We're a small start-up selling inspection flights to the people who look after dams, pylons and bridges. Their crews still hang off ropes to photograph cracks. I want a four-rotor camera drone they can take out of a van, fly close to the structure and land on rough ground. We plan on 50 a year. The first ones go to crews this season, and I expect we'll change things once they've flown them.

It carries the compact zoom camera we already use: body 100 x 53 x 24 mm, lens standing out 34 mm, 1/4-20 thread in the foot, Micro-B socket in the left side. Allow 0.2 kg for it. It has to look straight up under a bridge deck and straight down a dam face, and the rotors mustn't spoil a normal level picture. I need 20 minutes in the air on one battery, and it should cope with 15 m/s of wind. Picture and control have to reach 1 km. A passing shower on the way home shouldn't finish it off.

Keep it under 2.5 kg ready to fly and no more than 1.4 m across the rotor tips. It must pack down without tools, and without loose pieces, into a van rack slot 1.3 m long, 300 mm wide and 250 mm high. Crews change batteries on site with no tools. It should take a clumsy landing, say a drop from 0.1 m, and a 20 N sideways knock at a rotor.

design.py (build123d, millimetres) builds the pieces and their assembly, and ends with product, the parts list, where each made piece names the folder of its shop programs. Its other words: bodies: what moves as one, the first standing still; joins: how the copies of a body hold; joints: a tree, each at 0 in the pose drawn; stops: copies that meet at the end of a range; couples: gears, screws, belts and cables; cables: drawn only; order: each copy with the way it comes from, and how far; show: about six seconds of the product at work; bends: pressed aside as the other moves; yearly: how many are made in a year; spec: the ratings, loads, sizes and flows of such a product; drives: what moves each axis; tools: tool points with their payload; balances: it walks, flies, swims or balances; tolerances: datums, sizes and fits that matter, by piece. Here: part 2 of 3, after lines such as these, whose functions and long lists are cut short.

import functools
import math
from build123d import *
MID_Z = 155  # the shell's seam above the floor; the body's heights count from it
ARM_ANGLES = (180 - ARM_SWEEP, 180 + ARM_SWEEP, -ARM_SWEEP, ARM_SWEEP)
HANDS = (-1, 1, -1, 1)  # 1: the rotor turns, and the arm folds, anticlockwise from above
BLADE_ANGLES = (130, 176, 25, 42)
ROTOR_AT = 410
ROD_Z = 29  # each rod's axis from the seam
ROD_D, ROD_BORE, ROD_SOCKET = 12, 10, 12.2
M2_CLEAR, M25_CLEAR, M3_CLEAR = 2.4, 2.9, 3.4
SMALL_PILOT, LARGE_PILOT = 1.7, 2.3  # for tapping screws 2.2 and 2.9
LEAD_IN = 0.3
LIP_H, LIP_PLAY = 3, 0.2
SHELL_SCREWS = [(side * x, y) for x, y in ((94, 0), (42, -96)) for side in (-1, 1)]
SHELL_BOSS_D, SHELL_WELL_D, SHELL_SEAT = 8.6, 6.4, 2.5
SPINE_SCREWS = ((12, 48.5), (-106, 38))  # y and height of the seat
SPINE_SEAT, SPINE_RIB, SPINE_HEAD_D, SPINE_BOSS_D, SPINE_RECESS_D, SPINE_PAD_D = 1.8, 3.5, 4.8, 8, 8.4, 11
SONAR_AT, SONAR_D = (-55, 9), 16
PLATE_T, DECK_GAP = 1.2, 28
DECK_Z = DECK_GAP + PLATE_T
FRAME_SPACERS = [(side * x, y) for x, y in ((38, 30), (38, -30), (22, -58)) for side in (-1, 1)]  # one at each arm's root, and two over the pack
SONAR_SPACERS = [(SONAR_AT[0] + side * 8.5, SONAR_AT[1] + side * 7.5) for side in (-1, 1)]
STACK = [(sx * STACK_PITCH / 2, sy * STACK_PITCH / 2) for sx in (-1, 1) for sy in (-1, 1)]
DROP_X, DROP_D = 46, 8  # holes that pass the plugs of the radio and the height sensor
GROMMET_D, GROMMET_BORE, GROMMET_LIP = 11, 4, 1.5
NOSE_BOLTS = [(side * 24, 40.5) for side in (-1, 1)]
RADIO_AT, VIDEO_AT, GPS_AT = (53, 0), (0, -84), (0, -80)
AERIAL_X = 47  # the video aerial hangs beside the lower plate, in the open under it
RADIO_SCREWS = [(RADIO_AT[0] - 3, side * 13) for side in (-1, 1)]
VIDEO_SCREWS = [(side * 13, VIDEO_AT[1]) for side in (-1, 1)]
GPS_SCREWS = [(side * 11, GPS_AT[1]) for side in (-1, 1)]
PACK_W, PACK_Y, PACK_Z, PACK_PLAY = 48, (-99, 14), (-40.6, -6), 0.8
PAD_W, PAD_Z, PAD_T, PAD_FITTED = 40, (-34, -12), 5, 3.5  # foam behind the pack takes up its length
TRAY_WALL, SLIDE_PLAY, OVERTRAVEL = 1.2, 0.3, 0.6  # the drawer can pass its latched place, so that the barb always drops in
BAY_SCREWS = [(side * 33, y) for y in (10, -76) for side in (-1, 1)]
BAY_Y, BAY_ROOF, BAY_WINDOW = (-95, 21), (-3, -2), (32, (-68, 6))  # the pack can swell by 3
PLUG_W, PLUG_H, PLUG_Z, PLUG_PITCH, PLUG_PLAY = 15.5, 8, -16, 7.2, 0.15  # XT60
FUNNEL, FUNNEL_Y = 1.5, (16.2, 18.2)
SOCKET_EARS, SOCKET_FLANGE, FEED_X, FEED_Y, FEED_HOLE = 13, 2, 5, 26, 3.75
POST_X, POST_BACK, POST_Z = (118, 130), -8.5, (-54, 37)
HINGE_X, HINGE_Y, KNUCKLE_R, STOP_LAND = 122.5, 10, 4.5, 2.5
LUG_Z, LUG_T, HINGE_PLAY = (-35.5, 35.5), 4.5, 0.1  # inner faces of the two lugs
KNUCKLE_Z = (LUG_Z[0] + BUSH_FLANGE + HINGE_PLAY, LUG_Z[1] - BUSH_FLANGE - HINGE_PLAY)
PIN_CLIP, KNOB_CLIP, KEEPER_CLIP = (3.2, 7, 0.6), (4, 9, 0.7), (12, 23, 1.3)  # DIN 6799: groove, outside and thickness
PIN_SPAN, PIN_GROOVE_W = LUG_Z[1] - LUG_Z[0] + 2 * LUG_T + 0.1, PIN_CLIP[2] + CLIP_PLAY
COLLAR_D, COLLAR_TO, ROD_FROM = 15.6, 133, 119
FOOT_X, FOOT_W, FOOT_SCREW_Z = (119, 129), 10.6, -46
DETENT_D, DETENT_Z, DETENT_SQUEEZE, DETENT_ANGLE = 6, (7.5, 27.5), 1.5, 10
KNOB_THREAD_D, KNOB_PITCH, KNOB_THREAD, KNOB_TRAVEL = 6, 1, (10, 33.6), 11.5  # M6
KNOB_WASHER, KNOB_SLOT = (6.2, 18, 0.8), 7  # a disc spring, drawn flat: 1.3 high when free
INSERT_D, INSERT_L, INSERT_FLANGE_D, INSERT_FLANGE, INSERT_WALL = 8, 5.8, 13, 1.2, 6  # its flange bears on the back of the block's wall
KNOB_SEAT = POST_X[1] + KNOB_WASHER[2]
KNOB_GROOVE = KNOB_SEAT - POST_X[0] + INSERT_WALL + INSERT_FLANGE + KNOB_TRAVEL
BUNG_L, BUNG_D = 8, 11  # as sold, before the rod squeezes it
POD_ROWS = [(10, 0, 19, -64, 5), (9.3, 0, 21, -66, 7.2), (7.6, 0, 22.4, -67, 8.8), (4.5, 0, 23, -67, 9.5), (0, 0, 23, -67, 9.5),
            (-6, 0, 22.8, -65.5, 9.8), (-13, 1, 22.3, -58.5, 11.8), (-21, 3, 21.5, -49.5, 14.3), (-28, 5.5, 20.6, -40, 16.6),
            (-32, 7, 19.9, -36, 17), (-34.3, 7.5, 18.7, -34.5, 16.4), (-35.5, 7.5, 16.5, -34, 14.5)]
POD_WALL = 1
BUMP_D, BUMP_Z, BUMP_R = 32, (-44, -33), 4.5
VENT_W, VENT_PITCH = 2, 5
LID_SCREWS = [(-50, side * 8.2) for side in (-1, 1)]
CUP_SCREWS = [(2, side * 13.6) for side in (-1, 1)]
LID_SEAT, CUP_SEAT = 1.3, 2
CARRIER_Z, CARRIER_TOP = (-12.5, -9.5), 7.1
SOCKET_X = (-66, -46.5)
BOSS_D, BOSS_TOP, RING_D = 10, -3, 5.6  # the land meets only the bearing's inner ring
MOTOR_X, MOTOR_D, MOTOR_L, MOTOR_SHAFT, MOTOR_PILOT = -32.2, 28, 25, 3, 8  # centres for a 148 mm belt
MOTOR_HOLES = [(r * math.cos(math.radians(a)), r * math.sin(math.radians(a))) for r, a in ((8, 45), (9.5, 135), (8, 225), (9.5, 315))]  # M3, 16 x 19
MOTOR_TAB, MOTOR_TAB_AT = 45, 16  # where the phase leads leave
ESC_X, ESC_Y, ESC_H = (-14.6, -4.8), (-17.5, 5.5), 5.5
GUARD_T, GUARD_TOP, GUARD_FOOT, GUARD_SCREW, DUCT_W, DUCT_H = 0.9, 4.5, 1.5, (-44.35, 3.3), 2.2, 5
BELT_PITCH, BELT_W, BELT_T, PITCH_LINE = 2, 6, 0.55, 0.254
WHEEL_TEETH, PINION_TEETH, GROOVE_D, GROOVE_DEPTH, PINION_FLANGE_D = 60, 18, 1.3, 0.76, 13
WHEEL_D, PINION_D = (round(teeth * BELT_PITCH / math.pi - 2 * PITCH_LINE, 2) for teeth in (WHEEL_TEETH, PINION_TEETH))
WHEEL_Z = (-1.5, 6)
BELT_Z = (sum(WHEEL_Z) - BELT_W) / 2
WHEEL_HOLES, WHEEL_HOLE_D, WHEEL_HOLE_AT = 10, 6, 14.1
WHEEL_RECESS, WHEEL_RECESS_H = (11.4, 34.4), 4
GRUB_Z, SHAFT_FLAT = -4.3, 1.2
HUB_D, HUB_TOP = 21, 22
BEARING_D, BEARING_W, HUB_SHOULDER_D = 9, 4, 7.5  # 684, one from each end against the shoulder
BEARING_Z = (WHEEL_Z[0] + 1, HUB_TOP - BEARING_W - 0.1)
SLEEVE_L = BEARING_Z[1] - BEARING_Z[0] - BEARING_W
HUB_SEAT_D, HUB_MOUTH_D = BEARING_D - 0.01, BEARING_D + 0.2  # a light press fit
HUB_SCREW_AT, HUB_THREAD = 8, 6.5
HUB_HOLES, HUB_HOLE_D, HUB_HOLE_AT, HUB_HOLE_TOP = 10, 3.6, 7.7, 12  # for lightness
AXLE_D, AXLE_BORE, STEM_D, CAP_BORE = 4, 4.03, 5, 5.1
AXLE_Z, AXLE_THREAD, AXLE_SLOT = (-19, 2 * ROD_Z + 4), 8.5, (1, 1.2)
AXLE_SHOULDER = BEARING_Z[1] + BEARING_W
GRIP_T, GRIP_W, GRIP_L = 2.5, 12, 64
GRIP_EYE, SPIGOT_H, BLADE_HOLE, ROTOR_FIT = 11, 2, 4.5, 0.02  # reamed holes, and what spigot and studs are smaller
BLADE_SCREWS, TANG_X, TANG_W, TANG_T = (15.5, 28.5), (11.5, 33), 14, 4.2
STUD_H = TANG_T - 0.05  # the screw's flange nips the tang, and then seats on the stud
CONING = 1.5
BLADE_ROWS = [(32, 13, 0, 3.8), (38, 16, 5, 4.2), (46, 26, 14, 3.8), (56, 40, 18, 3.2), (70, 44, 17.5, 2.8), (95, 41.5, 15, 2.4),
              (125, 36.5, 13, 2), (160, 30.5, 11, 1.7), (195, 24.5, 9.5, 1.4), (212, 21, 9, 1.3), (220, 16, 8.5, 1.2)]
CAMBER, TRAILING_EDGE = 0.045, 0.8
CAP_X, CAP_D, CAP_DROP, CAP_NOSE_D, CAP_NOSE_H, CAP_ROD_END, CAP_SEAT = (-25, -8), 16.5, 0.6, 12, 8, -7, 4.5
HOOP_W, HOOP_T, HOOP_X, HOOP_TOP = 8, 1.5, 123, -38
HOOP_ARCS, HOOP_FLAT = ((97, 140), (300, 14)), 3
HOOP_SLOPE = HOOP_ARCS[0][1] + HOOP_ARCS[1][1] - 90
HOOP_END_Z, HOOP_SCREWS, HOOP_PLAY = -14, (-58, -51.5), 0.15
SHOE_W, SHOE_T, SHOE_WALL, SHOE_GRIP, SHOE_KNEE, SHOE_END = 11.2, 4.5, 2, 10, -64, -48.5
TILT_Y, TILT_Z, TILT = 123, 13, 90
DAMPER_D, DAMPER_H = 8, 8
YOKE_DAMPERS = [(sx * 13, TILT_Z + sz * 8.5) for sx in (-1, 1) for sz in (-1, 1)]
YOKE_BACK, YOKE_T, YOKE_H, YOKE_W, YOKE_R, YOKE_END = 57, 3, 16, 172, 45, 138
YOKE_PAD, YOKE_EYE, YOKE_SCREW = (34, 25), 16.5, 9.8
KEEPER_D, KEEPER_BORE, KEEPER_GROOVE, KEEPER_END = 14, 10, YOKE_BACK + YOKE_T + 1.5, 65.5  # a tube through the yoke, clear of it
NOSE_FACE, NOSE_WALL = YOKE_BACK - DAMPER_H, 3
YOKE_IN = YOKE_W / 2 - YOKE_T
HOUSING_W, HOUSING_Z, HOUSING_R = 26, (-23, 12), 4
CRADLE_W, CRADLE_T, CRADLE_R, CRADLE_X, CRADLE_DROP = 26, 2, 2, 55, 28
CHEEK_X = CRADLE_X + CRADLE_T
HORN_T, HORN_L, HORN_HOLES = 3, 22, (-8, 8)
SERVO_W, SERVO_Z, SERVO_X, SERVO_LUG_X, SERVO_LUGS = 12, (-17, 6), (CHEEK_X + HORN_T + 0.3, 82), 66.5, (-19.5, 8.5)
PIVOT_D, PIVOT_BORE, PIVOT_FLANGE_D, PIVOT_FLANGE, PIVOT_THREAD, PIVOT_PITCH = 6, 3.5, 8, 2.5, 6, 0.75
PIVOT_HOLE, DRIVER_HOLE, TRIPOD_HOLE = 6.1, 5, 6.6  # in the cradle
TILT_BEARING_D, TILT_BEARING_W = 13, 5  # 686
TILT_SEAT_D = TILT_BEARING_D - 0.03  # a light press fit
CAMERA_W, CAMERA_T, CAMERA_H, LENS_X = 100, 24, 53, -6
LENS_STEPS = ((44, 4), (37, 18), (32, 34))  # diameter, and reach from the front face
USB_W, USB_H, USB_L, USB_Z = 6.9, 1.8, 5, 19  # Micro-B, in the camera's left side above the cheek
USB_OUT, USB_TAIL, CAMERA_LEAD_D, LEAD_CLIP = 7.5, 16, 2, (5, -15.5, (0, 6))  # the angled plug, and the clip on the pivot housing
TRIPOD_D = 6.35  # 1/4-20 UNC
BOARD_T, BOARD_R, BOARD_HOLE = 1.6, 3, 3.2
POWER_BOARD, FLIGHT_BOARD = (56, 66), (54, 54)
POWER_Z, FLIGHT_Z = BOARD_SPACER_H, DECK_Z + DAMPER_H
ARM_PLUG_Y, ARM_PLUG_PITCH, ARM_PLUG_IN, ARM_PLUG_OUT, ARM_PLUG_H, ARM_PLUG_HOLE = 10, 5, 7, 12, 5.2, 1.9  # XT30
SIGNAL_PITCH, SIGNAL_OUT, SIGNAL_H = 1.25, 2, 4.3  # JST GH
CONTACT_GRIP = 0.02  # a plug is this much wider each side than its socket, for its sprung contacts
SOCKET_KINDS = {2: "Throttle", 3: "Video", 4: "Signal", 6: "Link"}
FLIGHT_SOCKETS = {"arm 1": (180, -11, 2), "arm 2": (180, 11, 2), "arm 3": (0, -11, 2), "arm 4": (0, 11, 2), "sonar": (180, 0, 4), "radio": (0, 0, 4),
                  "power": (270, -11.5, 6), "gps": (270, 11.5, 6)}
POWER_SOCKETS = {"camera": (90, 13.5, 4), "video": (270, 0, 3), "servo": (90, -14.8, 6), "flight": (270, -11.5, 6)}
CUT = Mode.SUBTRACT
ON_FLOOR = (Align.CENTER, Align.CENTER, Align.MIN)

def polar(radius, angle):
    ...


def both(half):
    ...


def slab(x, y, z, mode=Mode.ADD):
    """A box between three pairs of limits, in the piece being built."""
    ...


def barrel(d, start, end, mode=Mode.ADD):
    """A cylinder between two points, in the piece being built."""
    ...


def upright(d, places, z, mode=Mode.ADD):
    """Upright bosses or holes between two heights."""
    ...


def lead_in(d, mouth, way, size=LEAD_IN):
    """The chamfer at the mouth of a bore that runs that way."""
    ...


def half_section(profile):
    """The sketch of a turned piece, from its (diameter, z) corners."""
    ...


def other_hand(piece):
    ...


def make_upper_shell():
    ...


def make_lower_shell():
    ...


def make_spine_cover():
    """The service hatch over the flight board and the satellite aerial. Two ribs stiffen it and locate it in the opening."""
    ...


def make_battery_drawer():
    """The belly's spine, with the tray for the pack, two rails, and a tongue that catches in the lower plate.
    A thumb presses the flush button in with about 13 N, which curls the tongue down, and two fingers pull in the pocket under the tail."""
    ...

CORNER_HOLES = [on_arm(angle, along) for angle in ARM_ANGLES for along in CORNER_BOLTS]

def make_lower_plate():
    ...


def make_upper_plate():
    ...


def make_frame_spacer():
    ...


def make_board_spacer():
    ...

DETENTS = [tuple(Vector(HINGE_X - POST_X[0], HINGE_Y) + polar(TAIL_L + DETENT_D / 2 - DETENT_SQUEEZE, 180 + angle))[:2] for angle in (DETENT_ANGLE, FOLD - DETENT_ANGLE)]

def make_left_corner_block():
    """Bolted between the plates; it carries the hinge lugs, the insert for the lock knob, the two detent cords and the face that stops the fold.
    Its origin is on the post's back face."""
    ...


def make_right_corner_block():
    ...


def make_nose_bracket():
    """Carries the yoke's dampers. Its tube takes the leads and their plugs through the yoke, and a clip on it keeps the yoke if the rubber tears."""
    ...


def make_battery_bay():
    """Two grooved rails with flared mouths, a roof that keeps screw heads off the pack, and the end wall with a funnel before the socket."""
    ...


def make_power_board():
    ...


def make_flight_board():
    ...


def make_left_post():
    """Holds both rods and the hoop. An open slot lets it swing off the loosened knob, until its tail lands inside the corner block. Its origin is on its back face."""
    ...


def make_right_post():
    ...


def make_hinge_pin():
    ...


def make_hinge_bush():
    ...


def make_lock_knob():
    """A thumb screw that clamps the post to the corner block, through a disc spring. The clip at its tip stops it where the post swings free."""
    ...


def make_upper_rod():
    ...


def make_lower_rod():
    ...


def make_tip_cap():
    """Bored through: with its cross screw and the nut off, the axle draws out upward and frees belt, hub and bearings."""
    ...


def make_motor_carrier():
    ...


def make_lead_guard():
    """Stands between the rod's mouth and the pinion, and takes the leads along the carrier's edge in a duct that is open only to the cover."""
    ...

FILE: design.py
def pear(z, tilt, big, centre, small):
    """A section of the pod: two arcs and their tangents."""
    lean = 90 + math.degrees(math.asin((big - small) / -centre))
    a, b = polar(big, lean), Vector(centre, 0) + polar(small, lean)
    c, d = Vector(b.X, -b.Y), Vector(a.X, -a.Y)
    edges = [Edge.make_three_point_arc(d, (big, 0), a), Edge.make_line(a, b), Edge.make_three_point_arc(b, (centre - small, 0), c), Edge.make_line(c, d)]
    return Pos(0, 0, z) * Rot(0, -tilt, 0) * Wire(edges)


@functools.cache
def pod_body(wall=0.0):
    top, bottom = POD_ROWS[0][0], POD_ROWS[-1][0]
    squeeze = lambda z: z - wall * (max(z - 4.5, 0) / (top - 4.5) - max(-28 - z, 0) / (-28 - bottom))
    sections = [pear(squeeze(z), tilt, big - wall, centre + wall * 0.25 * (z < -10), small - wall) for z, tilt, big, centre, small in POD_ROWS]
    with BuildPart() as bump:
        upright(BUMP_D - 2 * wall, [(MOTOR_X, 0)], (BUMP_Z[0] + wall, BUMP_Z[1]))
        fillet(bump.edges().sort_by(Axis.Z)[0], BUMP_R - wall)
    with BuildPart() as part:
        add(Solid.make_loft(sections))
        add(bump.part)
    return part.part


@functools.cache
def hollow_pod():
    with BuildPart() as part:
        add(pod_body())
        add(pod_body(POD_WALL), mode=CUT)
        barrel(ROD_D + 0.6, (SOCKET_X[0] - 15, 0, 0), (SOCKET_X[0], 0, 0), CUT)
    return part.part


def make_pod_lid():
    z, tilt, big, centre, small = POD_ROWS[4]
    rim = lambda inset: Face(pear(z, tilt, big - inset, centre, small - inset))
    with BuildPart() as lip:
        extrude(rim(POD_WALL / 2), amount=1.5, dir=(0, 0, 1))
        extrude(rim(POD_WALL + LIP_PLAY), amount=-2, dir=(0, 0, 1))
        extrude(rim(POD_WALL + LIP_PLAY + 0.9), amount=3, both=True, mode=CUT)
        slab((centre - small, SOCKET_X[1] + 3), both(big), both(3), CUT)
    with BuildPart() as bosses:
        upright(6.6, LID_SCREWS, (CARRIER_TOP, POD_ROWS[0][0]))
        add(pod_body(POD_WALL / 2), mode=Mode.INTERSECT)
    with BuildPart() as part:
        add(hollow_pod())
        split(bisect_by=Plane.XY, keep=Keep.TOP)
        add(lip.part)
        add(bosses.part)
        upright(HUB_D + 1.2, [(0, 0)], (WHEEL_Z[1], HUB_TOP), CUT)
        upright(M2_CLEAR, LID_SCREWS, (CARRIER_TOP, HUB_TOP), CUT)
        upright(4.4, LID_SCREWS, (CARRIER_TOP + LID_SEAT, HUB_TOP), CUT)
    return part.part


def make_pod_cover():
    with BuildPart() as wells:
        upright(6.2, CUP_SCREWS, (BUMP_Z[0], CARRIER_Z[0]))
        add(pod_body(POD_WALL / 2), mode=Mode.INTERSECT)
    with BuildPart() as part:
        add(hollow_pod())
        split(bisect_by=Plane.XY, keep=Keep.BOTTOM)
        add(wells.part)
        upright(4.4, CUP_SCREWS, (BUMP_Z[0], CARRIER_Z[0] - CUP_SEAT), CUT)
        upright(M2_CLEAR, CUP_SCREWS, (BUMP_Z[0], CARRIER_Z[0]), CUT)
        slab((SOCKET_X[0] - 15, SOCKET_X[0] + 3.5), both(SHOE_W / 2 + 0.3), (-20.5, 0), CUT)
        with BuildSketch(Plane.XY.offset(BUMP_Z[0])):
            with Locations((MOTOR_X, 0), (2, 0)):
                with GridLocations(VENT_PITCH, 0, 4, 1):
                    SlotOverall(14, VENT_W, rotation=90)
        extrude(amount=13, mode=CUT)
    return part.part


@functools.cache
def hoop_line():
    """The hoop's middle line, from its end in the post to its end in the shoe."""
    (first_r, first), (second_r, second) = HOOP_ARCS
    with BuildLine(Plane.XZ) as middle:
        leg = Line((0, 0), (0, first_r + HOOP_T / 2 - MID_Z - HOOP_TOP))
        leg = JernArc(leg @ 1, leg % 1, first_r, first)
        leg = PolarLine(leg @ 1, HOOP_FLAT, direction=leg % 1)
        leg = JernArc(leg @ 1, leg % 1, second_r, second)
        PolarLine(leg @ 1, (HOOP_END_Z - ROD_Z - HOOP_TOP - (leg @ 1).Z) / polar(1, HOOP_SLOPE).Y, direction=leg % 1)
    return middle.wire()


def make_landing_hoop():
    """The landing spring. Its origin is the middle of the end in the post."""
    with BuildPart() as part:
        with BuildSketch():
            Rectangle(HOOP_T, HOOP_W)
        sweep(path=hoop_line())
    return part.part


def make_hoop_shoe():
    """The socket for the hoop's outer end, screwed under the carrier."""
    end = Vector(HOOP_X + hoop_line().bounding_box().max.X - ROTOR_AT, HOOP_END_Z)
    along, across = polar(1, HOOP_SLOPE), polar(HOOP_T / 2 + HOOP_PLAY + SHOE_WALL, HOOP_SLOPE - 90)
    mouth, top, sole = end - along * SHOE_GRIP, CARRIER_Z[0], CARRIER_Z[0] - SHOE_T
    heel = mouth - across + along * ((top - (mouth - across).Y) / along.Y)
    with BuildPart() as part:
        with BuildSketch(Plane.XZ):
            Polygon((SHOE_END, top), heel, mouth - across, mouth + across, (SHOE_KNEE, sole), (SHOE_END, sole), align=None)
        extrude(amount=SHOE_W / 2, both=True)
        with BuildSketch(Plane.XZ):
            with Locations(end):
                Rectangle(SHOE_GRIP + 1, HOOP_T + HOOP_PLAY, rotation=HOOP_SLOPE, align=(Align.MAX, Align.CENTER))
        extrude(amount=HOOP_W / 2 + HOOP_PLAY, both=True, mode=CUT)
        upright(M25_CLEAR, [(x, 0) for x in HOOP_SCREWS], (sole, top), CUT)
    return part.part


# ---------------------------------------------------------------- Rotor

AXLE_PROFILE = [(0, AXLE_Z[0]), (AXLE_D - 1, AXLE_Z[0]), (AXLE_D, AXLE_Z[0] + 0.5), (AXLE_D, AXLE_SHOULDER), (STEM_D, AXLE_SHOULDER),
                (STEM_D, AXLE_Z[1] - LEAD_IN), (STEM_D - 2 * LEAD_IN, AXLE_Z[1]), (0, AXLE_Z[1])]


def make_rotor_axle():
    """It stands still, and ties the tips of the two rods together. A screwdriver in its slot holds it against the nut, and lines up the cross hole."""
    with BuildPart() as part:
        revolve(half_section(AXLE_PROFILE), Axis.Z)
        slab(both(STEM_D), both(AXLE_SLOT[0] / 2), (AXLE_Z[1] - AXLE_SLOT[1], AXLE_Z[1]), CUT)
        barrel(2, (-STEM_D, 0, 2 * ROD_Z), (STEM_D, 0, 2 * ROD_Z), CUT)
    return part.part


SLEEVE_BORE, SLEEVE_D, SLEEVE_LAND = 4.1, HUB_SHOULDER_D - 0.4, 0.8
SLEEVE_TAPER = SLEEVE_LAND + (SLEEVE_D - RING_D) / 2
SLEEVE_PROFILE = [(0, 0), (RING_D, 0), (RING_D, SLEEVE_LAND), (SLEEVE_D, SLEEVE_TAPER), (SLEEVE_D, SLEEVE_L - SLEEVE_TAPER),
                  (RING_D, SLEEVE_L - SLEEVE_LAND), (RING_D, SLEEVE_L), (0, SLEEVE_L)]


def make_bearing_sleeve():
    """As long as the hub's shoulder, which centres it until the axle is in. Its ends meet only the inner rings."""
    with BuildPart() as part:
        revolve(half_section(SLEEVE_PROFILE), Axis.Z)
        Hole(SLEEVE_BORE / 2)
    return part.part


def groove_circle(pulley_d):
    return pulley_d / 2 - GROOVE_DEPTH + GROOVE_D / 2


def make_rotor_hub():
    """The bearing housing and the large pulley in one piece. Its spigot centres the grip."""
    with BuildPart() as part:
        with BuildSketch(Plane.XY.offset(WHEEL_Z[0])):
            Circle(WHEEL_D / 2)
            with PolarLocations(groove_circle(WHEEL_D), WHEEL_TEETH):
                Circle(GROOVE_D / 2, mode=CUT)
            with PolarLocations(WHEEL_HOLE_AT, WHEEL_HOLES):
                Circle(WHEEL_HOLE_D / 2, mode=CUT)
        extrude(amount=WHEEL_Z[1] - WHEEL_Z[0])
        upright(HUB_D, [(0, 0)], (WHEEL_Z[1], HUB_TOP))
        chamfer(part.edges().sort_by(Axis.Z)[-1], LEAD_IN)
        upright(GRIP_EYE - ROTOR_FIT, [(0, 0)], (HUB_TOP, HUB_TOP + SPIGOT_H))
        chamfer(part.edges().sort_by(Axis.Z)[-1], LEAD_IN)
        with BuildSketch(Plane.XY.offset(WHEEL_Z[0])):
            Circle(WHEEL_RECESS[1] / 2)
            Circle(WHEEL_RECESS[0] / 2, mode=CUT)
        extrude(amount=WHEEL_RECESS_H, mode=CUT)
        with Locations((0, 0, WHEEL_Z[0])):
            with PolarLocations(HUB_HOLE_AT, HUB_HOLES):
                Cylinder(HUB_HOLE_D / 2, HUB_HOLE_TOP - WHEEL_Z[0], align=ON_FLOOR, mode=CUT)
        Hole(HUB_SHOULDER_D / 2)
        upright(HUB_SEAT_D, [(0, 0)], (WHEEL_Z[0], BEARING_Z[0] + BEARING_W), CUT)
        lead_in(HUB_SEAT_D, (0, 0, WHEEL_Z[0]), (0, 0, 1))
        upright(HUB_SEAT_D, [(0, 0)], (BEARING_Z[1], HUB_TOP), CUT)
        upright(HUB_MOUTH_D, [(0, 0)], (HUB_TOP, HUB_TOP + SPIGOT_H), CUT)
        lead_in(HUB_SEAT_D, (0, 0, HUB_TOP), (0, 0, -1), (HUB_MOUTH_D - HUB_SEAT_D) / 2)
        upright(2.5, [(0, y) for y in both(HUB_SCREW_AT)], (HUB_TOP - HUB_THREAD, HUB_TOP), CUT)
        upright(2.05, [(0, y) for y in both(HUB_SCREW_AT)], (HUB_TOP - HUB_THREAD - 1.5, HUB_TOP), CUT)
    return part.part


GRIP_TAPS = [(side * x, 0) for side in (1, -1) for x in BLADE_SCREWS]


def make_blade_grip():
    """Two tapped studs locate each blade, and take its pull and the screws' preload."""
    with BuildPart() as part:
        with BuildSketch() as plan:
            Circle(HUB_D / 2 + 0.5)
            RectangleRounded(GRIP_L, GRIP_W, 3)
            fillet(plan.vertices().filter_by(lambda v: 1 < abs(v.X) < HUB_D / 2 and abs(v.Y) > 1), 4)
        extrude(amount=GRIP_T)
        upright(BLADE_HOLE - ROTOR_FIT, GRIP_TAPS, (GRIP_T, GRIP_T + STUD_H))
        Hole(GRIP_EYE / 2)
        with Locations([(0, y) for y in both(HUB_SCREW_AT)]):
            Hole(M25_CLEAR / 2)
        with Locations(GRIP_TAPS):
            Hole(2.5 / 2)
    return part.part


def blade_point(row, along, side=0):
    """A point of a cambered section that leads toward +y, pitched about 30% of its chord: on its middle line, or on the side above (1) or below (-1)."""
    radius, chord, pitch, thickness = row
    root_radius, root_chord = BLADE_ROWS[0][:2]
    half = (thickness - TRAILING_EDGE * 0.6) * 1.3 * math.sqrt(along) * (1 - along) + TRAILING_EDGE / 2 * along ** 0.4 if side else 0
    bow = CAMBER * min(pitch / 8, 1) * chord * (4 * along * (1 - along) - 0.84)
    centre = Vector(radius, 0, TANG_T / 2 + (radius - root_radius) * math.tan(math.radians(CONING)))
    return centre + Vector(0, (0.3 + 0.2 * (root_chord / chord) ** 3 - along) * chord, bow + side * half).rotate(Axis.X, pitch)


def aerofoil(row):
    stations = (0.03, 0.12, 0.3, 0.55, 0.8, 1)
    points = [blade_point(row, s, 1) for s in reversed(stations)] + [blade_point(row, 0)] + [blade_point(row, s, -1) for s in stations]
    knots = [0, 2, 4.5, 7, 8.8, 9.8, 10.4, 11, 12, 13.8, 16.3, 18.8, 20.8]
    return Wire([Edge.make_spline(points, parameters=knots), Edge.make_line(points[-1], points[0])])


@functools.cache
def blade_moulding():
    with BuildPart() as part:
        with BuildSketch():
            with Locations((sum(TANG_X) / 2, 0)):
                RectangleRounded(TANG_X[1] - TANG_X[0], TANG_W, 1)
        extrude(amount=TANG_T)
        add(Solid.make_loft([aerofoil(row) for row in BLADE_ROWS]))
    return part.part


@functools.cache
def make_left_blade():
    """For an anticlockwise rotor. A pair lifts 5.4 N at 2,150 rpm and 10 N at 2,900. In 15 m/s of wind its tip rises 14 at most, and the upper rod is 19 above it."""
    with BuildPart() as part:
        add(blade_moulding())
        for x in BLADE_SCREWS:
            upright(BLADE_HOLE, [(x, 0)], (0, TANG_T), CUT)
            lead_in(BLADE_HOLE, (x, 0, 0), (0, 0, 1))
    return part.part


def make_right_blade():
    return other_hand(make_left_blade())


# ---------------------------------------------------------------- Camera mount

def make_camera_yoke():
    """Its origin is the middle of its back face."""
    reach, outer_r = YOKE_END - YOKE_BACK, YOKE_R + YOKE_T
    with BuildPart() as part:
        with BuildSketch():
            RectangleRounded(YOKE_W, 4 * reach, outer_r, align=(Align.CENTER, Align.MIN))
            with Locations((0, YOKE_T)):
                RectangleRounded(2 * YOKE_IN, 4 * reach, YOKE_R, align=(Align.CENTER, Align.MIN), mode=CUT)
            Rectangle(YOKE_W, reach, align=(Align.CENTER, Align.MIN), mode=Mode.INTERSECT)
        extrude(amount=YOKE_H / 2, both=True)
        fillet(part.edges().filter_by(Axis.X).group_by(Axis.Y)[-1], YOKE_H / 4)
        with BuildSketch(Plane.XZ):
            RectangleRounded(*YOKE_PAD, 3)
        extrude(amount=-YOKE_T)
        barrel(YOKE_EYE, (0, 0, 0), (0, YOKE_T, 0), CUT)
        for x, z in YOKE_DAMPERS:
            barrel(M3_CLEAR, (x, 0, z - TILT_Z), (x, YOKE_T, z - TILT_Z), CUT)
        for y in both(YOKE_SCREW):
            barrel(M3_CLEAR, (-YOKE_W, TILT_Y - YOKE_BACK + y, 0), (YOKE_W, TILT_Y - YOKE_BACK + y, 0), CUT)
    return part.part


def housing_section(x):
    with BuildSketch(Plane.YZ.offset(x)) as section:
        with Locations((0, sum(HOUSING_Z) / 2)):
            RectangleRounded(HOUSING_W, HOUSING_Z[1] - HOUSING_Z[0], HOUSING_R)
    return section.sketch


def make_servo_housing():
    """Its origin is on the tilt axis, on the face that meets the yoke."""
    face, lugs = CHEEK_X + HORN_T + 0.5 - YOKE_IN, SERVO_LUG_X - YOKE_IN
    with BuildPart() as part:
        extrude(housing_section(0), amount=face)
        slab((face, 0), both(SERVO_W / 2 + 0.2), (SERVO_Z[0] - 0.2, SERVO_Z[1] + 0.2), CUT)
        slab((face, lugs), both(HOUSING_W / 2 - 2), (HOUSING_Z[0] + 1.1, HOUSING_Z[1] - 1.1), CUT)
        for z in SERVO_LUGS:
            barrel(SMALL_PILOT, (lugs, 0, z), (lugs + 7, 0, z), CUT)
        for y in both(YOKE_SCREW):
            barrel(LARGE_PILOT, (0, y, 0), (-8, y, 0), CUT)
            slab((lugs, -1.5), (y - 2, y + 2), (HOUSING_Z[0] + 3, -4), CUT)
        slab((-12, 0), (-HOUSING_W, 0), (-9, -5), CUT)
    return part.part


def make_pivot_housing():
    """Its origin is on the tilt axis, on the face that meets the yoke. The camera's lead snaps into the clip on its back."""
    face = YOKE_IN - CHEEK_X - PIVOT_FLANGE
    with BuildPart() as part:
        extrude(housing_section(0), amount=face)
        slab((0, face - TILT_BEARING_W - 1.5), both(HOUSING_W / 2 - 1.5), (HOUSING_Z[0] + 1.5, HOUSING_Z[1] - 1.5), CUT)
        slab((0, face - 1.5), both(HOUSING_W / 2 - 1.5), (HOUSING_Z[0] + 1.5, -9), CUT)
        for y in both(YOKE_SCREW):
            barrel(6.2, (0, y, 0), (8, y, 0))
            barrel(LARGE_PILOT, (0, y, 0), (8, y, 0), CUT)
        barrel(TILT_SEAT_D, (face, 0, 0), (face - TILT_BEARING_W, 0, 0), CUT)
        lead_in(TILT_SEAT_D, (face, 0, 0), (-1, 0, 0))
        barrel(11, (face, 0, 0), (0, 0, 0), CUT)
        x, y, z = LEAD_CLIP
        slab((x - 2.2, x + 2.2), (y - 1.6, -HOUSING_W / 2), z)
        upright(CAMERA_LEAD_D, [(x, y)], z, CUT)
        slab((x - 0.7, x + 0.7), (y - 2, y), z, CUT)
    return part.part


def make_camera_cradle():
    """Its origin is the middle of the tilt axis."""
    floor = -CRADLE_DROP - CRADLE_T
    with BuildPart() as part:
        with BuildSketch(Plane.XZ):
            with Locations((0, floor)):
                RectangleRounded(2 * CHEEK_X, CAMERA_H, CRADLE_R + CRADLE_T, align=(Align.CENTER, Align.MIN))
            with Locations((0, -CRADLE_DROP)):
                RectangleRounded(2 * CRADLE_X, CAMERA_H + 10, CRADLE_R, align=(Align.CENTER, Align.MIN), mode=CUT)
        extrude(amount=CRADLE_W / 2, both=True)
        with BuildSketch(Plane.YZ):
            Circle(CRADLE_W / 2)
            Rectangle(CRADLE_W, -floor, align=(Align.CENTER, Align.MAX))
        extrude(amount=CHEEK_X, both=True, mode=Mode.INTERSECT)
        with Locations((LENS_X, 0)):
            Hole(TRIPOD_HOLE / 2)
        barrel(PIVOT_HOLE, (-CHEEK_X, 0, 0), (CHEEK_X, 0, 0), CUT)
        for y in HORN_HOLES:
            barrel(M2_CLEAR, (0, y, 0), (CHEEK_X, y, 0), CUT)
            barrel(DRIVER_HOLE, (0, y, 0), (-CHEEK_X, y, 0), CUT)
    return part.part


PIVOT_END, JOURNAL_D = PIVOT_FLANGE + TILT_BEARING_W, PIVOT_D + 0.005  # k5 in the bearing
PIVOT_PROFILE = [(0, -PIVOT_THREAD), (PIVOT_D - 1, -PIVOT_THREAD), (PIVOT_D, 0.5 - PIVOT_THREAD), (PIVOT_D, 0), (PIVOT_FLANGE_D, 0), (PIVOT_FLANGE_D, PIVOT_FLANGE),
                 (JOURNAL_D, PIVOT_FLANGE), (JOURNAL_D, PIVOT_END - LEAD_IN), (JOURNAL_D - 2 * LEAD_IN, PIVOT_END), (0, PIVOT_END)]


def make_tilt_pivot():
    """Bored through, for lightness."""
    with BuildPart() as part:
        revolve(half_section(PIVOT_PROFILE), Axis.Z)
        Hole(PIVOT_BORE / 2)
    return part.part


# ---------------------------------------------------------------- Bought parts

def make_screw(d, length, head_d, head_h, dome=0.0):
    with BuildPart() as part:
        revolve(half_section([(0, -length), (d - 0.6, -length), (d, 0.3 - length), (d, 0), (head_d, 0), (head_d, head_h * (0.9 - dome)),
                              (head_d * (0.92 - dome / 2), head_h), (0, head_h)]), Axis.Z)
        with BuildSketch(Plane.XY.offset(head_h)):
            RegularPolygon(d * 0.33, 6, major_radius=False)
        extrude(amount=-0.6 * head_h, mode=CUT)
    return part.part


def make_nut(d, flats, height, collar=0.0):
    with BuildPart() as part:
        with BuildSketch():
            RegularPolygon(flats / 2, 6, major_radius=False)
        extrude(amount=height)
        if collar:
            upright(flats - 0.4, [(0, 0)], (height, height + collar))
        Hole(d / 2)
    return part.part


def make_ring(bore, outside, height):
    with BuildPart() as part:
        Cylinder(outside / 2, height, align=ON_FLOOR)
        Hole(bore / 2)
    return part.part


def make_insert():
    """Its origin is on the face of its flange."""
    with BuildPart() as part:
        upright(INSERT_D, [(0, 0)], (0, INSERT_L))
        upright(INSERT_FLANGE_D, [(0, 0)], (-INSERT_FLANGE, 0))
        Hole(KNOB_THREAD_D / 2)
    return part.part


def make_clip(groove, outside, thickness):
    with BuildPart() as part:
        add(make_ring(groove, outside, thickness))
        slab((0, outside), both(0.44 * groove), (0, thickness), CUT)
    return part.part


def make_grub_screw(length):
    with BuildPart() as part:
        upright(3, [(0, 0)], (-length, 0))
        with BuildSketch():
            RegularPolygon(0.75, 6, major_radius=False)
        extrude(amount=-1.5, mode=CUT)
    return part.part


def make_detent_cord():
    with BuildPart() as part:
        upright(DETENT_D, [(0, 0)], DETENT_Z)
    return part.part


# The three leads of an arm: diameter, and height in the bung, at the rod's outer mouth and in the guard's duct
ARM_LEADS = [(1.8, -2.3, -3.3, -7.65), (1.8, 0, -1.4, -5.8), (1.2, 2, 0.2, -4.25)]


def make_lead_bung():
    """Grips the leads in the rod's inner end, so that folding tugs only their loop in the body."""
    with BuildPart() as part:
        barrel(BUNG_D, (0, 0, 0), (BUNG_L, 0, 0))
        chamfer(part.edges().sort_by(Axis.X)[-1], 0.8)
        for d, z, *_ in ARM_LEADS:
            barrel(d, (0, 0, z), (BUNG_L, 0, z), CUT)
    return part.part


def make_grommet():
    """Its origin is on the face of the plate."""
    with BuildPart() as part:
        upright(GROMMET_D, [(0, 0)], (-PLATE_T - GROMMET_LIP, GROMMET_LIP))
        upright(GROMMET_D, [(0, 0)], (-PLATE_T, 0), CUT)
        upright(DROP_D, [(0, 0)], (-PLATE_T, 0))
        Hole(GROMMET_BORE / 2)
    return part.part


def make_damper():
    with BuildPart() as part:
        revolve(half_section([(0, 0), (DAMPER_D, 0), (DAMPER_D, 1.5), (DAMPER_D - 1.2, DAMPER_H / 2), (DAMPER_D, DAMPER_H - 1.5), (DAMPER_D, DAMPER_H), (0, DAMPER_H)]), Axis.Z)
        for z in ((0, 3.6), (DAMPER_H - 3.6, DAMPER_H)):
            upright(3, [(0, 0)], z, CUT)
    return part.part


def make_motor_stator():
    """Base, bearing tube and twelve wound teeth. Its origin is the middle of the mounting face."""
    with BuildPart() as part:
        with BuildSketch():
            Circle(MOTOR_D / 2)
            with PolarLocations(MOTOR_D / 2, 3, start_angle=90, angular_range=270):
                Circle(4, mode=CUT)
        extrude(amount=-4)
        with Locations(Rot(0, 0, MOTOR_TAB) * Pos(MOTOR_TAB_AT, 0, -4)):
            Box(4, 7, 3.5, align=(Align.MAX, Align.CENTER, Align.MIN))
        upright(MOTOR_PILOT - 0.1, [(0, 0)], (-21.5, 1))
        with BuildSketch(Plane.XY.offset(-19)):
            Circle(11)
            Circle(10, mode=CUT)
            with PolarLocations(10.5, 12, start_angle=15):
                Rectangle(3, 1.4, mode=CUT)
            Circle(5.6)
        extrude(amount=12)
        with Locations((0, 0, -13)):
            with PolarLocations(7.8, 12):
                Box(4.8, 2.7, 15.5)
        upright(3, MOTOR_HOLES, (-4, 0), CUT)
        Hole((MOTOR_SHAFT + 0.06) / 2)
    return part.part


def make_motor_bell():
    """Steel ring, fourteen magnets, vented end and the shaft with its flat."""
    shaft_top = WHEEL_Z[1] - CARRIER_Z[0]
    with BuildPart() as part:
        revolve(half_section([(0, -MOTOR_L), (MOTOR_D - 5, -MOTOR_L), (MOTOR_D, 2.5 - MOTOR_L), (MOTOR_D, -4.6), (25.6, -4.6), (25.6, -22), (22, -23.4),
                              (7, -23.4), (7, -21.6), (MOTOR_SHAFT, -21.6), (MOTOR_SHAFT, shaft_top), (0, shaft_top)]), Axis.Z)
        with Locations((0, 0, -13)):
            with PolarLocations(12.2, 14):
                Box(1.6, 4, 12)
        with Locations((0, 0, -MOTOR_L)):
            with PolarLocations(7.5, 5):
                Cylinder(2.6, 2, align=ON_FLOOR, mode=CUT)
        slab(both(2), (SHAFT_FLAT, 2), (4, shaft_top), CUT)
    return part.part


def make_motor_pulley():
    flange = (BELT_Z - 0.4, BELT_Z + BELT_W + 0.4)
    with BuildPart() as part:
        with BuildSketch(Plane.XY.offset(flange[0])):
            Circle(PINION_D / 2)
            with PolarLocations(groove_circle(PINION_D), PINION_TEETH):
                Circle(GROOVE_D / 2, mode=CUT)
        extrude(amount=flange[1] - flange[0])
        upright(PINION_FLANGE_D, [(0, 0)], (-7, flange[0]))
        upright(PINION_FLANGE_D, [(0, 0)], (flange[1], flange[1] + 0.6))
        Hole(MOTOR_SHAFT / 2)
        barrel(3, (0, 0, GRUB_Z), (0, 7, GRUB_Z), CUT)
    return part.part


def make_belt():
    """The belt's back; its teeth are left out"""
    loop = lambda grow: Face(pear(0, 0, WHEEL_D / 2 + grow, MOTOR_X, PINION_D / 2 + grow))
    with BuildPart() as part:
        extrude(loop(BELT_T), amount=BELT_W, dir=(0, 0, 1))
        extrude(loop(0), amount=BELT_W, dir=(0, 0, 1), mode=CUT)
    return part.part

def make_speed_controller():
    with BuildPart() as part:
        slab(ESC_X, ESC_Y, (-ESC_H, 0))
        fillet(part.edges().filter_by(Axis.Z), 1)
    return part.part


def make_battery():
    with BuildPart() as part:
        slab(both(PACK_W / 2), PACK_Y, PACK_Z)
        fillet(part.edges().filter_by(Axis.Y), 3)
        slab(both(PLUG_W / 2), (PACK_Y[1], PACK_Y[1] + 10), (PLUG_Z - PLUG_H / 2, PLUG_Z + PLUG_H / 2))
        for x in both(PLUG_PITCH / 2):
            barrel(4, (x, PACK_Y[1] + 2, PLUG_Z), (x, PACK_Y[1] + 10, PLUG_Z), CUT)
    return part.part


def make_battery_pad():
    with BuildPart() as part:
        slab(both(PAD_W / 2), (0, PAD_T), PAD_Z)
    return part.part


def make_battery_socket():
    """Its origin is on the face of its flange."""
    mouth, floor = FUNNEL_Y[1] - BAY_Y[1], PACK_Y[1] + 10 + OVERTRAVEL - BAY_Y[1]
    with BuildPart() as part:
        slab(both(PLUG_W / 2 + 1.3), (mouth, floor + 6), both(PLUG_H / 2 + 1.3))
        with BuildSketch(Plane.XZ):
            SlotOverall(2 * SOCKET_EARS + 7, 7)
            with Locations([(x, 0) for x in both(SOCKET_EARS)]):
                Circle(M2_CLEAR / 2, mode=CUT)
        extrude(amount=-SOCKET_FLANGE)
        slab(both(PLUG_W / 2 + 0.3), (mouth, floor), both(PLUG_H / 2 + 0.3), CUT)
        for x in both(PLUG_PITCH / 2):
            barrel(4, (x, floor - 6, 0), (x, floor, 0))
        upright(4.4, [(x, FEED_Y - BAY_Y[1]) for x in both(FEED_X)], (PLUG_H / 2 + 1, PLUG_H / 2 + 4))
    return part.part


def arm_plug_nose(grip, mode=Mode.ADD):
    slab((-2, 4), both(4.1 + grip), (0.8, ARM_PLUG_H - 0.8), mode)


def make_arm_socket():
    """Its origin is on the board's edge, like the plug's."""
    with BuildPart() as part:
        slab((-9, 4), both(5.1), (0, ARM_PLUG_H))
        chamfer(part.edges().filter_by(Axis.X).group_by(Axis.Y)[0], 1.2)
        arm_plug_nose(0, CUT)
    return part.part


def make_arm_plug():
    with BuildPart() as part:
        slab((4, ARM_PLUG_OUT), both(5.1), (0, ARM_PLUG_H))
        chamfer(part.edges().filter_by(Axis.X).group_by(Axis.Y)[0], 1.2)
        arm_plug_nose(CONTACT_GRIP)
    return part.part


def signal_plug_body(poles, grip, mode=Mode.ADD):
    slab((-3.9, SIGNAL_OUT), both((poles - 1) * SIGNAL_PITCH / 2 + 1.35 + grip), (0.6, SIGNAL_H - 0.9), mode)


def make_signal_socket(poles):
    """Its origin is on the board's edge, like the plug's."""
    with BuildPart() as part:
        slab((-5, -0.9), both((poles - 1) * SIGNAL_PITCH / 2 + 2.25), (0, SIGNAL_H))
        signal_plug_body(poles, 0, CUT)
    return part.part


def make_signal_plug(poles):
    with BuildPart() as part:
        signal_plug_body(poles, CONTACT_GRIP)
        slab((-0.9, SIGNAL_OUT - 0.6), both(1.5), (SIGNAL_H - 0.9, SIGNAL_H))
    return part.part


def make_radio():
    """Its origin is on the face that meets the plate."""
    with BuildPart() as part:
        slab((-10, 10), both(16.5), (-7, 0))
        fillet(part.edges().filter_by(Axis.Z), 2)
        barrel(4, (5, 0, -7), (5, 0, -38))
        upright(2.5, [(x - RADIO_AT[0], y) for x, y in RADIO_SCREWS], (-5, 0), CUT)
    return part.part


def make_video_transmitter():
    with BuildPart() as part:
        slab(both(16), both(10), (0, 6))
        with Locations((0, 0, 6)):
            with GridLocations(4, 0, 7, 1):
                Box(1.2, 20, 3, align=ON_FLOOR)
        barrel(3, (16, 0, 3.5), (AERIAL_X, 0, 3.5))
        upright(4.5, [(AERIAL_X, 0)], (-30, 6))
        upright(2.5, [(x, 0) for x, y in VIDEO_SCREWS], (0, 5), CUT)
    return part.part


def make_satellite_receiver():
    with BuildPart() as part:
        slab(both(14), both(14), (0, 5))
        slab(both(12.5), both(12.5), (5, 9))
        fillet(part.edges().filter_by(Axis.Z), 2)
        upright(2.5, [(x, 0) for x, y in GPS_SCREWS], (0, 4.5), CUT)
    return part.part


def make_height_sensor():
    with BuildPart() as part:
        slab(both(11.5), both(10.5), (-BOARD_T, 0))
        upright(SONAR_D, [(0, 0)], (-17.5, -BOARD_T))
        upright(SONAR_D - 3, [(0, 0)], (-17.5, -16.5), CUT)
        upright(BOARD_HOLE, [(x - SONAR_AT[0], y - SONAR_AT[1]) for x, y in SONAR_SPACERS], (-BOARD_T, 0), CUT)
    return part.part


def make_servo_case():
    """Its origin is the middle of the tilt axis, like the cradle's."""
    with BuildPart() as part:
        slab((SERVO_X[0] + 3, SERVO_X[1]), both(SERVO_W / 2), SERVO_Z)
        barrel(SERVO_W - 1, (SERVO_X[0], 0, 0), (SERVO_X[0] + 3, 0, 0))
        slab((SERVO_LUG_X - 1.5, SERVO_LUG_X), both(SERVO_W / 2), (SERVO_LUGS[0] - 2.2, SERVO_LUGS[1] + 2.2))
        for z in SERVO_LUGS:
            barrel(M2_CLEAR, (SERVO_LUG_X - 2, 0, z), (SERVO_LUG_X, 0, z), CUT)
        barrel(5.06, (SERVO_X[0], 0, 0), (SERVO_X[0] + 6, 0, 0), CUT)
    return part.part


def make_servo_horn():
    with BuildPart() as part:
        with BuildSketch(Plane.YZ.offset(CHEEK_X)):
            SlotOverall(HORN_L, 8)
            with Locations([(y, 0) for y in HORN_HOLES]):
                Circle(2 / 2, mode=CUT)
        extrude(amount=HORN_T)
        barrel(5, (CHEEK_X, 0, 0), (SERVO_X[0] + 6, 0, 0))
        barrel(PIVOT_D, (CHEEK_X - 1.5, 0, 0), (CHEEK_X, 0, 0))
    return part.part


def make_camera():
    """Its origin is the middle of its foot."""
    front = CAMERA_T / 2
    with BuildPart() as part:
        Box(CAMERA_W, CAMERA_T, CAMERA_H, align=ON_FLOOR)
        fillet(part.edges().filter_by(Axis.Z), 5)
        chamfer(part.edges().group_by(Axis.Z)[-1], 1.5)
        for d, reach in LENS_STEPS:
            barrel(d, (LENS_X, front, CAMERA_H / 2), (LENS_X, front + reach, CAMERA_H / 2))
        barrel(24, (LENS_X, front + reach - 2, CAMERA_H / 2), (LENS_X, front + reach, CAMERA_H / 2), CUT)
        slab((-42, 22), (-front, 0.6 - front), (6, CAMERA_H - 6), CUT)
        barrel(16, (35, -front - 1, 18), (35, -front, 18))
        slab((-40, -26), (front - 0.6, front), (CAMERA_H - 10, CAMERA_H - 5), CUT)
        slab((-30, 2), (-8, 8), (CAMERA_H, CAMERA_H + 3.5))
        upright(15, [(17, -1)], (CAMERA_H, CAMERA_H + 3.5))
        upright(9, [(34, 2)], (CAMERA_H, CAMERA_H + 2))
        upright(TRIPOD_D, [(LENS_X, 0)], (0, 7), CUT)
        slab((-CAMERA_W / 2, USB_L - CAMERA_W / 2), both(USB_W / 2), [CRADLE_DROP + USB_Z + z for z in both(USB_H / 2)], CUT)
    return part.part


def make_camera_plug():
    """Its origin is the middle of the socket's mouth."""
    with BuildPart() as part:
        slab((-USB_OUT, 0), (-USB_TAIL, 5.5), both(3.5))
        fillet(part.edges().filter_by(Axis.Y), 1.5)
        slab((0, USB_L), both(USB_W / 2 + CONTACT_GRIP), both(USB_H / 2))
    return part.part


def make_tripod_screw():
    return make_screw(TRIPOD_D, 7, 13, 3, 0.3)


# ---------------------------------------------------------------- Places

def facing(point, way):
    """Stands a piece at the point with its z axis that way."""
    return Plane(point, z_dir=way).location


UP, DOWN = (0, 0, 1), (0, 0, -1)
BODY = Pos(0, 0, MID_Z)
ARMS = [BODY * Rot(0, 0, angle) for angle in ARM_ANGLES]
PODS = [arm * Pos(ROTOR_AT, 0, -ROD_Z) for arm in ARMS]
ROTORS = [pod * Rot(0, 0, blade - angle) for pod, blade, angle in zip(PODS, BLADE_ANGLES, ARM_ANGLES)]
MOTORS = [pod * Pos(MOTOR_X, 0, 0) for pod in PODS]
HINGES = [arm * Pos(HINGE_X, hand * HINGE_Y, 0) for arm, hand in zip(ARMS, HANDS)]
KNOBS = [arm * Plane((KNOB_SEAT, 0, 0), x_dir=UP, z_dir=(-1, 0, 0)).location for arm in ARMS]
CRADLE = BODY * Pos(0, TILT_Y, TILT_Z)
PIN_Z = sum(LUG_Z) / 2
LEFT, RIGHT = ([k for k, hand in enumerate(HANDS) if hand == side] for side in (1, -1))


def on_edge(size, way, along):
    """The place of a socket on the top of a board, at the edge that faces that way."""
    return Rot(0, 0, way) * Pos(size[way % 180 // 90] / 2, along, BOARD_T)


ARM_PLUGS = [on_edge(POWER_BOARD, way, side * ARM_PLUG_Y) for way in (180, 0) for side in (-1, 1)]
ON_POWER_BOARD, ON_FLIGHT_BOARD = BODY * Pos(0, 0, POWER_Z), BODY * Pos(0, 0, FLIGHT_Z)
BOARDS = (("Flight board-1", ON_FLIGHT_BOARD, FLIGHT_BOARD, FLIGHT_SOCKETS), ("Power board-1", ON_POWER_BOARD, POWER_BOARD, POWER_SOCKETS))
SOCKET_PLACES = {kind: [(board, frame * on_edge(size, way, along)) for board, frame, size, sockets in BOARDS for way, along, n in sockets.values() if n == poles]
                 for poles, kind in SOCKET_KINDS.items()}


def screws(frame, places, z, way):
    return [frame * facing((x, y, z), way) for x, y in places]


if __name__ == "__main__":
    m3x4, m3x5, m3x6 = (make_screw(3, length, 5.7, 1.65, 0.7) for length in (4, 5, 6))
    m25x5, m25x8 = (make_screw(2.5, length, 4.7, 1.4, 0.7) for length in (5, 8))
    m2x4, m2x5, m2x8 = (make_screw(2, length, 4, 1.6, 0.45) for length in (4, 5, 8))
    m3x35, blade_screw, tap22x6 = make_screw(3, 35, 5.5, 3), make_screw(2.5, 6, 6.2, 1.4, 0.8), make_screw(2.2, 6.5, 4.2, 1.8, 0.35)
    tap29x9, tap29x13 = (make_screw(2.9, length, 5.5, 2.4, 0.35) for length in (9.5, 13))
    m3_nut, m4_nut = make_nut(3, 5.5, 2.4, 1.6), make_nut(4, 7, 3.2, 1.8)
    inner_684, outer_684 = make_ring(AXLE_D, RING_D, BEARING_W), make_ring(RING_D + 0.4, BEARING_D, BEARING_W)
    spacer, board_spacer, damper, insert = make_frame_spacer(), make_board_spacer(), make_damper(), make_insert()
    pin_clip, knob_clip, knob_washer, cord, bung = make_clip(*PIN_CLIP), make_clip(*KNOB_CLIP), make_ring(*KNOB_WASHER), make_detent_cord(), make_lead_bung()
    blocks, posts = (make_left_corner_block(), make_right_corner_block()), (make_left_post(), make_right_post())
    blades = (make_left_blade(), make_right_blade())
    pin, bush, knob, hoop, shoe, cap = make_hinge_pin(), make_hinge_bush(), make_lock_knob(), make_landing_hoop(), make_hoop_shoe(), make_tip_cap()
    upper_rod, lower_rod, carrier, guard, lid, cover = make_upper_rod(), make_lower_rod(), make_motor_carrier(), make_lead_guard(), make_pod_lid(), make_pod_cover()
    axle, sleeve, hub, grip = make_rotor_axle(), make_bearing_sleeve(), make_rotor_hub(), make_blade_grip()
    stator, bell, pulley, belt, esc = make_motor_stator(), make_motor_bell(), make_motor_pulley(), make_belt(), make_speed_controller()
    grub, foot_screw = make_grub_screw(4), make_grub_screw(5)
    arm_socket, arm_plug = make_arm_socket(), make_arm_plug()
    socket2, socket3, socket4, socket6 = (make_signal_socket(poles) for poles in SOCKET_KINDS)
    plug2, plug3, plug4, plug6 = (make_signal_plug(poles) for poles in SOCKET_KINDS)
    root = Pos(POST_X[0], 0, 0)
    blade_seats = [Rot(0, 0, turn) * Pos(0, 0, HUB_TOP + GRIP_T) for turn in (0, 180)]
    pivot_seat = CRADLE * facing((-CHEEK_X, 0, 0), (-1, 0, 0))
    assembly = Compound(children=[
        BODY * Pos(0, 0, -PLATE_T) * make_lower_plate(),  # Lower plate-1
        BODY * Pos(0, 0, DECK_GAP) * make_upper_plate(),  # Upper plate-1
        *[ARMS[k] * root * blocks[0] for k in LEFT],  # Left corner block
        *[ARMS[k] * root * blocks[1] for k in RIGHT],  # Right corner block
        *[place * m3x35 for place in screws(BODY, CORNER_HOLES + NOSE_BOLTS, DECK_Z, UP)],  # Frame bolt
        *[place * m3_nut for place in screws(BODY, CORNER_HOLES + NOSE_BOLTS, -PLATE_T, DOWN)],  # Frame nut
        *[place * spacer for place in screws(BODY, FRAME_SPACERS, 0, UP) + screws(BODY, SONAR_SPACERS, -PLATE_T, DOWN)],  # Frame spacer
        *[place * m3x6 for place in screws(BODY, FRAME_SPACERS, -PLATE_T, DOWN) + screws(BODY, SONAR_SPACERS, 0, UP)],  # Spacer screw
        *[place * m3x6 for place in screws(BODY, FRAME_SPACERS, DECK_Z, UP) + screws(BODY, SONAR_SPACERS, -DECK_Z - BOARD_T, DOWN)],  # Spacer screw
        BODY * make_nose_bracket(),  # Nose bracket-1
        BODY * make_battery_bay(),  # Battery bay-1
        *[place * tap29x9 for place in screws(BODY, BAY_SCREWS, 0, UP)],  # Bay screw
        BODY * Pos(0, BAY_Y[1], PLUG_Z) * make_battery_socket(),  # Battery socket-1
        *[BODY * facing((x, BAY_Y[1] + SOCKET_FLANGE, PLUG_Z), (0, 1, 0)) * tap22x6 for x in both(SOCKET_EARS)],  # Socket screw
        BODY * make_battery_drawer(),  # Battery drawer-1
        BODY * Pos(0, PACK_Y[0] - PAD_FITTED, 0) * make_battery_pad(),  # Battery pad-1
        BODY * make_battery(),  # Battery-1
        *[place * board_spacer for place in screws(BODY, STACK, 0, UP)],  # Board spacer
        ON_POWER_BOARD * make_power_board(),  # Power board-1
        *[place * damper for place in screws(BODY, STACK, DECK_Z, UP)],  # Damper
        ON_FLIGHT_BOARD * make_flight_board(),  # Flight board-1
        *[place * m3x5 for z, way in ((POWER_Z + BOARD_T, UP), (FLIGHT_Z + BOARD_T, UP)) for place in screws(BODY, STACK, z, way)],  # Board screw
        *[place * m3x4 for z in (-PLATE_T, DECK_GAP) for place in screws(BODY, STACK, z, DOWN)],  # Stack screw
        *[ON_POWER_BOARD * place * arm_socket for place in ARM_PLUGS],  # Arm socket
        *[ON_POWER_BOARD * place * arm_plug for place in ARM_PLUGS],  # Arm plug
        *[place * socket2 for board, place in SOCKET_PLACES["Throttle"]],  # Throttle socket
        *[place * plug2 for board, place in SOCKET_PLACES["Throttle"]],  # Throttle plug
        *[place * socket3 for board, place in SOCKET_PLACES["Video"]],  # Video socket
        *[place * plug3 for board, place in SOCKET_PLACES["Video"]],  # Video plug
        *[place * socket4 for board, place in SOCKET_PLACES["Signal"]],  # Signal socket
        *[place * plug4 for board, place in SOCKET_PLACES["Signal"]],  # Signal plug
        *[place * socket6 for board, place in SOCKET_PLACES["Link"]],  # Link socket
        *[place * plug6 for board, place in SOCKET_PLACES["Link"]],  # Link plug
        BODY * Pos(*RADIO_AT, -PLATE_T) * make_radio(),  # Control radio-1
        BODY * Pos(*VIDEO_AT, 0) * make_video_transmitter(),  # Video transmitter-1
        BODY * Pos(*GPS_AT, DECK_Z) * make_satellite_receiver(),  # Satellite receiver-1
        *[place * m25x5 for place in screws(BODY, RADIO_SCREWS, 0, UP) + screws(BODY, VIDEO_SCREWS, -PLATE_T, DOWN) + screws(BODY, GPS_SCREWS, DECK_GAP, DOWN)],  # Module screw
        BODY * Pos(*SONAR_AT, -DECK_Z) * make_height_sensor(),  # Height sensor-1
        BODY * Pos(-DROP_X, 0, 0) * make_grommet(),  # Grommet-1
        BODY * make_lower_shell(),  # Lower shell-1
        BODY * make_upper_shell(),  # Upper shell-1
        *[place * tap29x13 for place in screws(BODY, SHELL_SCREWS, -PLATE_T - SHELL_SEAT, DOWN)],  # Shell screw
        BODY * make_spine_cover(),  # Spine cover-1
        *[BODY * Pos(0, y, seat + SPINE_SEAT) * tap22x6 for y, seat in SPINE_SCREWS],  # Spine screw
        *[BODY * facing((x, NOSE_FACE, z), (0, 1, 0)) * damper for x, z in YOKE_DAMPERS],  # Damper
        *[BODY * facing((x, y, z), (0, way, 0)) * m3x6 for y, way in ((NOSE_FACE - NOSE_WALL, -1), (YOKE_BACK + YOKE_T, 1)) for x, z in YOKE_DAMPERS],  # Damper screw
        BODY * Pos(0, YOKE_BACK, TILT_Z) * make_camera_yoke(),  # Camera yoke-1
        BODY * Plane((0, KEEPER_GROOVE + 0.1, TILT_Z), x_dir=DOWN, z_dir=(0, 1, 0)).location * make_clip(*KEEPER_CLIP),  # Keeper clip-1
        CRADLE * Pos(YOKE_IN, 0, 0) * make_servo_housing(),  # Servo housing-1
        CRADLE * Pos(-YOKE_IN, 0, 0) * make_pivot_housing(),  # Pivot housing-1
        *[CRADLE * facing((side * YOKE_W / 2, y, 0), (side, 0, 0)) * tap29x9 for side in (1, -1) for y in both(YOKE_SCREW)],  # Yoke screw
        CRADLE * make_servo_case(),  # Servo case-1
        CRADLE * make_servo_horn(),  # Servo horn-1
        *[CRADLE * facing((SERVO_LUG_X - 1.5, 0, z), (-1, 0, 0)) * tap22x6 for z in SERVO_LUGS],  # Servo screw
        CRADLE * make_camera_cradle(),  # Camera cradle-1
        *[CRADLE * facing((CRADLE_X, y, 0), (-1, 0, 0)) * m2x5 for y in HORN_HOLES],  # Horn screw
        pivot_seat * make_tilt_pivot(),  # Tilt pivot-1
        CRADLE * facing((-CRADLE_X, 0, 0), (1, 0, 0)) * make_nut(PIVOT_D, 10, 3),  # Pivot nut-1
        pivot_seat * Pos(0, 0, PIVOT_FLANGE) * make_ring(PIVOT_D, 8.2, TILT_BEARING_W),  # Tilt inner ring-1
        pivot_seat * Pos(0, 0, PIVOT_FLANGE) * make_ring(8.6, TILT_BEARING_D, TILT_BEARING_W),  # Tilt outer ring-1
        CRADLE * Pos(0, 0, -CRADLE_DROP) * make_camera(),  # Camera-1
        CRADLE * Pos(-CAMERA_W / 2, 0, USB_Z) * make_camera_plug(),  # Camera plug-1
        CRADLE * facing((LENS_X, 0, -CRADLE_DROP - CRADLE_T), DOWN) * make_tripod_screw(),  # Tripod screw-1
        *[ARMS[k] * root * posts[0] for k in LEFT],  # Left post
        *[ARMS[k] * root * posts[1] for k in RIGHT],  # Right post
        *[hinge * facing((0, 0, z), way) * bush for hinge in HINGES for z, way in zip(KNUCKLE_Z, (UP, DOWN))],  # Hinge bush
        *[arm * root * Pos(x, hand * y, 0) * cord for arm, hand in zip(ARMS, HANDS) for x, y in DETENTS],  # Detent cord
        *[hinge * Pos(0, 0, PIN_Z) * pin for hinge in HINGES],  # Hinge pin
        *[hinge * Pos(0, 0, PIN_Z + z) * Rot(0, 0, 180) * pin_clip for hinge in HINGES for z in (-PIN_SPAN / 2 - PIN_CLIP[2], PIN_SPAN / 2)],  # Pin clip
        *[place * knob for place in KNOBS],  # Lock knob
        *[place * knob_washer for place in KNOBS],  # Knob washer
        *[place * Pos(0, 0, KNOB_GROOVE) * knob_clip for place in KNOBS],  # Knob clip
        *[arm * facing((POST_X[0] - INSERT_WALL, 0, 0), (1, 0, 0)) * insert for arm in ARMS],  # Knob insert
        *[arm * Pos(ROD_FROM, 0, ROD_Z) * upper_rod for arm in ARMS],  # Upper rod
        *[arm * Pos(ROD_FROM, 0, -ROD_Z) * lower_rod for arm in ARMS],  # Lower rod
        *[arm * Pos(ROD_FROM, 0, -ROD_Z) * bung for arm in ARMS],  # Lead bung
        *[arm * Pos(ROTOR_AT, 0, ROD_Z) * cap for arm in ARMS],  # Tip cap
        *[arm * facing((ROTOR_AT + CAP_SEAT, 0, ROD_Z), (1, 0, 0)) * m2x8 for arm in ARMS],  # Cap screw
        *[arm * Pos(HOOP_X, 0, HOOP_TOP) * hoop for arm in ARMS],  # Landing hoop
        *[arm * facing((HOOP_X + HOOP_T / 2 + 5, 0, FOOT_SCREW_Z), (1, 0, 0)) * foot_screw for arm in ARMS],  # Foot screw
        *[pod * shoe for pod in PODS],  # Hoop shoe
        *[pod * facing((x, 0, CARRIER_Z[0] - SHOE_T), DOWN) * m25x8 for pod in PODS for x in HOOP_SCREWS],  # Hoop screw
        *[pod * carrier for pod in PODS],  # Motor carrier
        *[pod * guard for pod in PODS],  # Lead guard
        *[pod * Pos(*GUARD_SCREW, CARRIER_Z[1] + GUARD_FOOT) * m2x4 for pod in PODS],  # Guard screw
        *[motor * Pos(0, 0, CARRIER_Z[0]) * stator for motor in MOTORS],  # Motor stator
        *[motor * Pos(0, 0, CARRIER_Z[0]) * bell for motor in MOTORS],  # Motor bell
        *[place * m3x6 for motor in MOTORS for place in screws(motor, MOTOR_HOLES, CARRIER_Z[1], UP)],  # Motor screw
        *[motor * pulley for motor in MOTORS],  # Motor pulley
        *[motor * facing((0, SHAFT_FLAT + 4, GRUB_Z), (0, 1, 0)) * grub for motor in MOTORS],  # Grub screw
        *[pod * Pos(0, 0, BELT_Z) * belt for pod in PODS],  # Belt
        *[pod * Pos(0, 0, CARRIER_Z[0]) * esc for pod in PODS],  # Speed controller
        *[pod * axle for pod in PODS],  # Rotor axle
        *[pod * facing((0, 0, CARRIER_Z[0]), DOWN) * m4_nut for pod in PODS],  # Axle nut
        *[pod * Pos(0, 0, z) * inner_684 for pod in PODS for z in BEARING_Z],  # Rotor inner ring
        *[pod * Pos(0, 0, z) * outer_684 for pod in PODS for z in BEARING_Z],  # Rotor outer ring
        *[pod * Pos(0, 0, BEARING_Z[0] + BEARING_W) * sleeve for pod in PODS],  # Bearing sleeve
        *[rotor * hub for rotor in ROTORS],  # Rotor hub
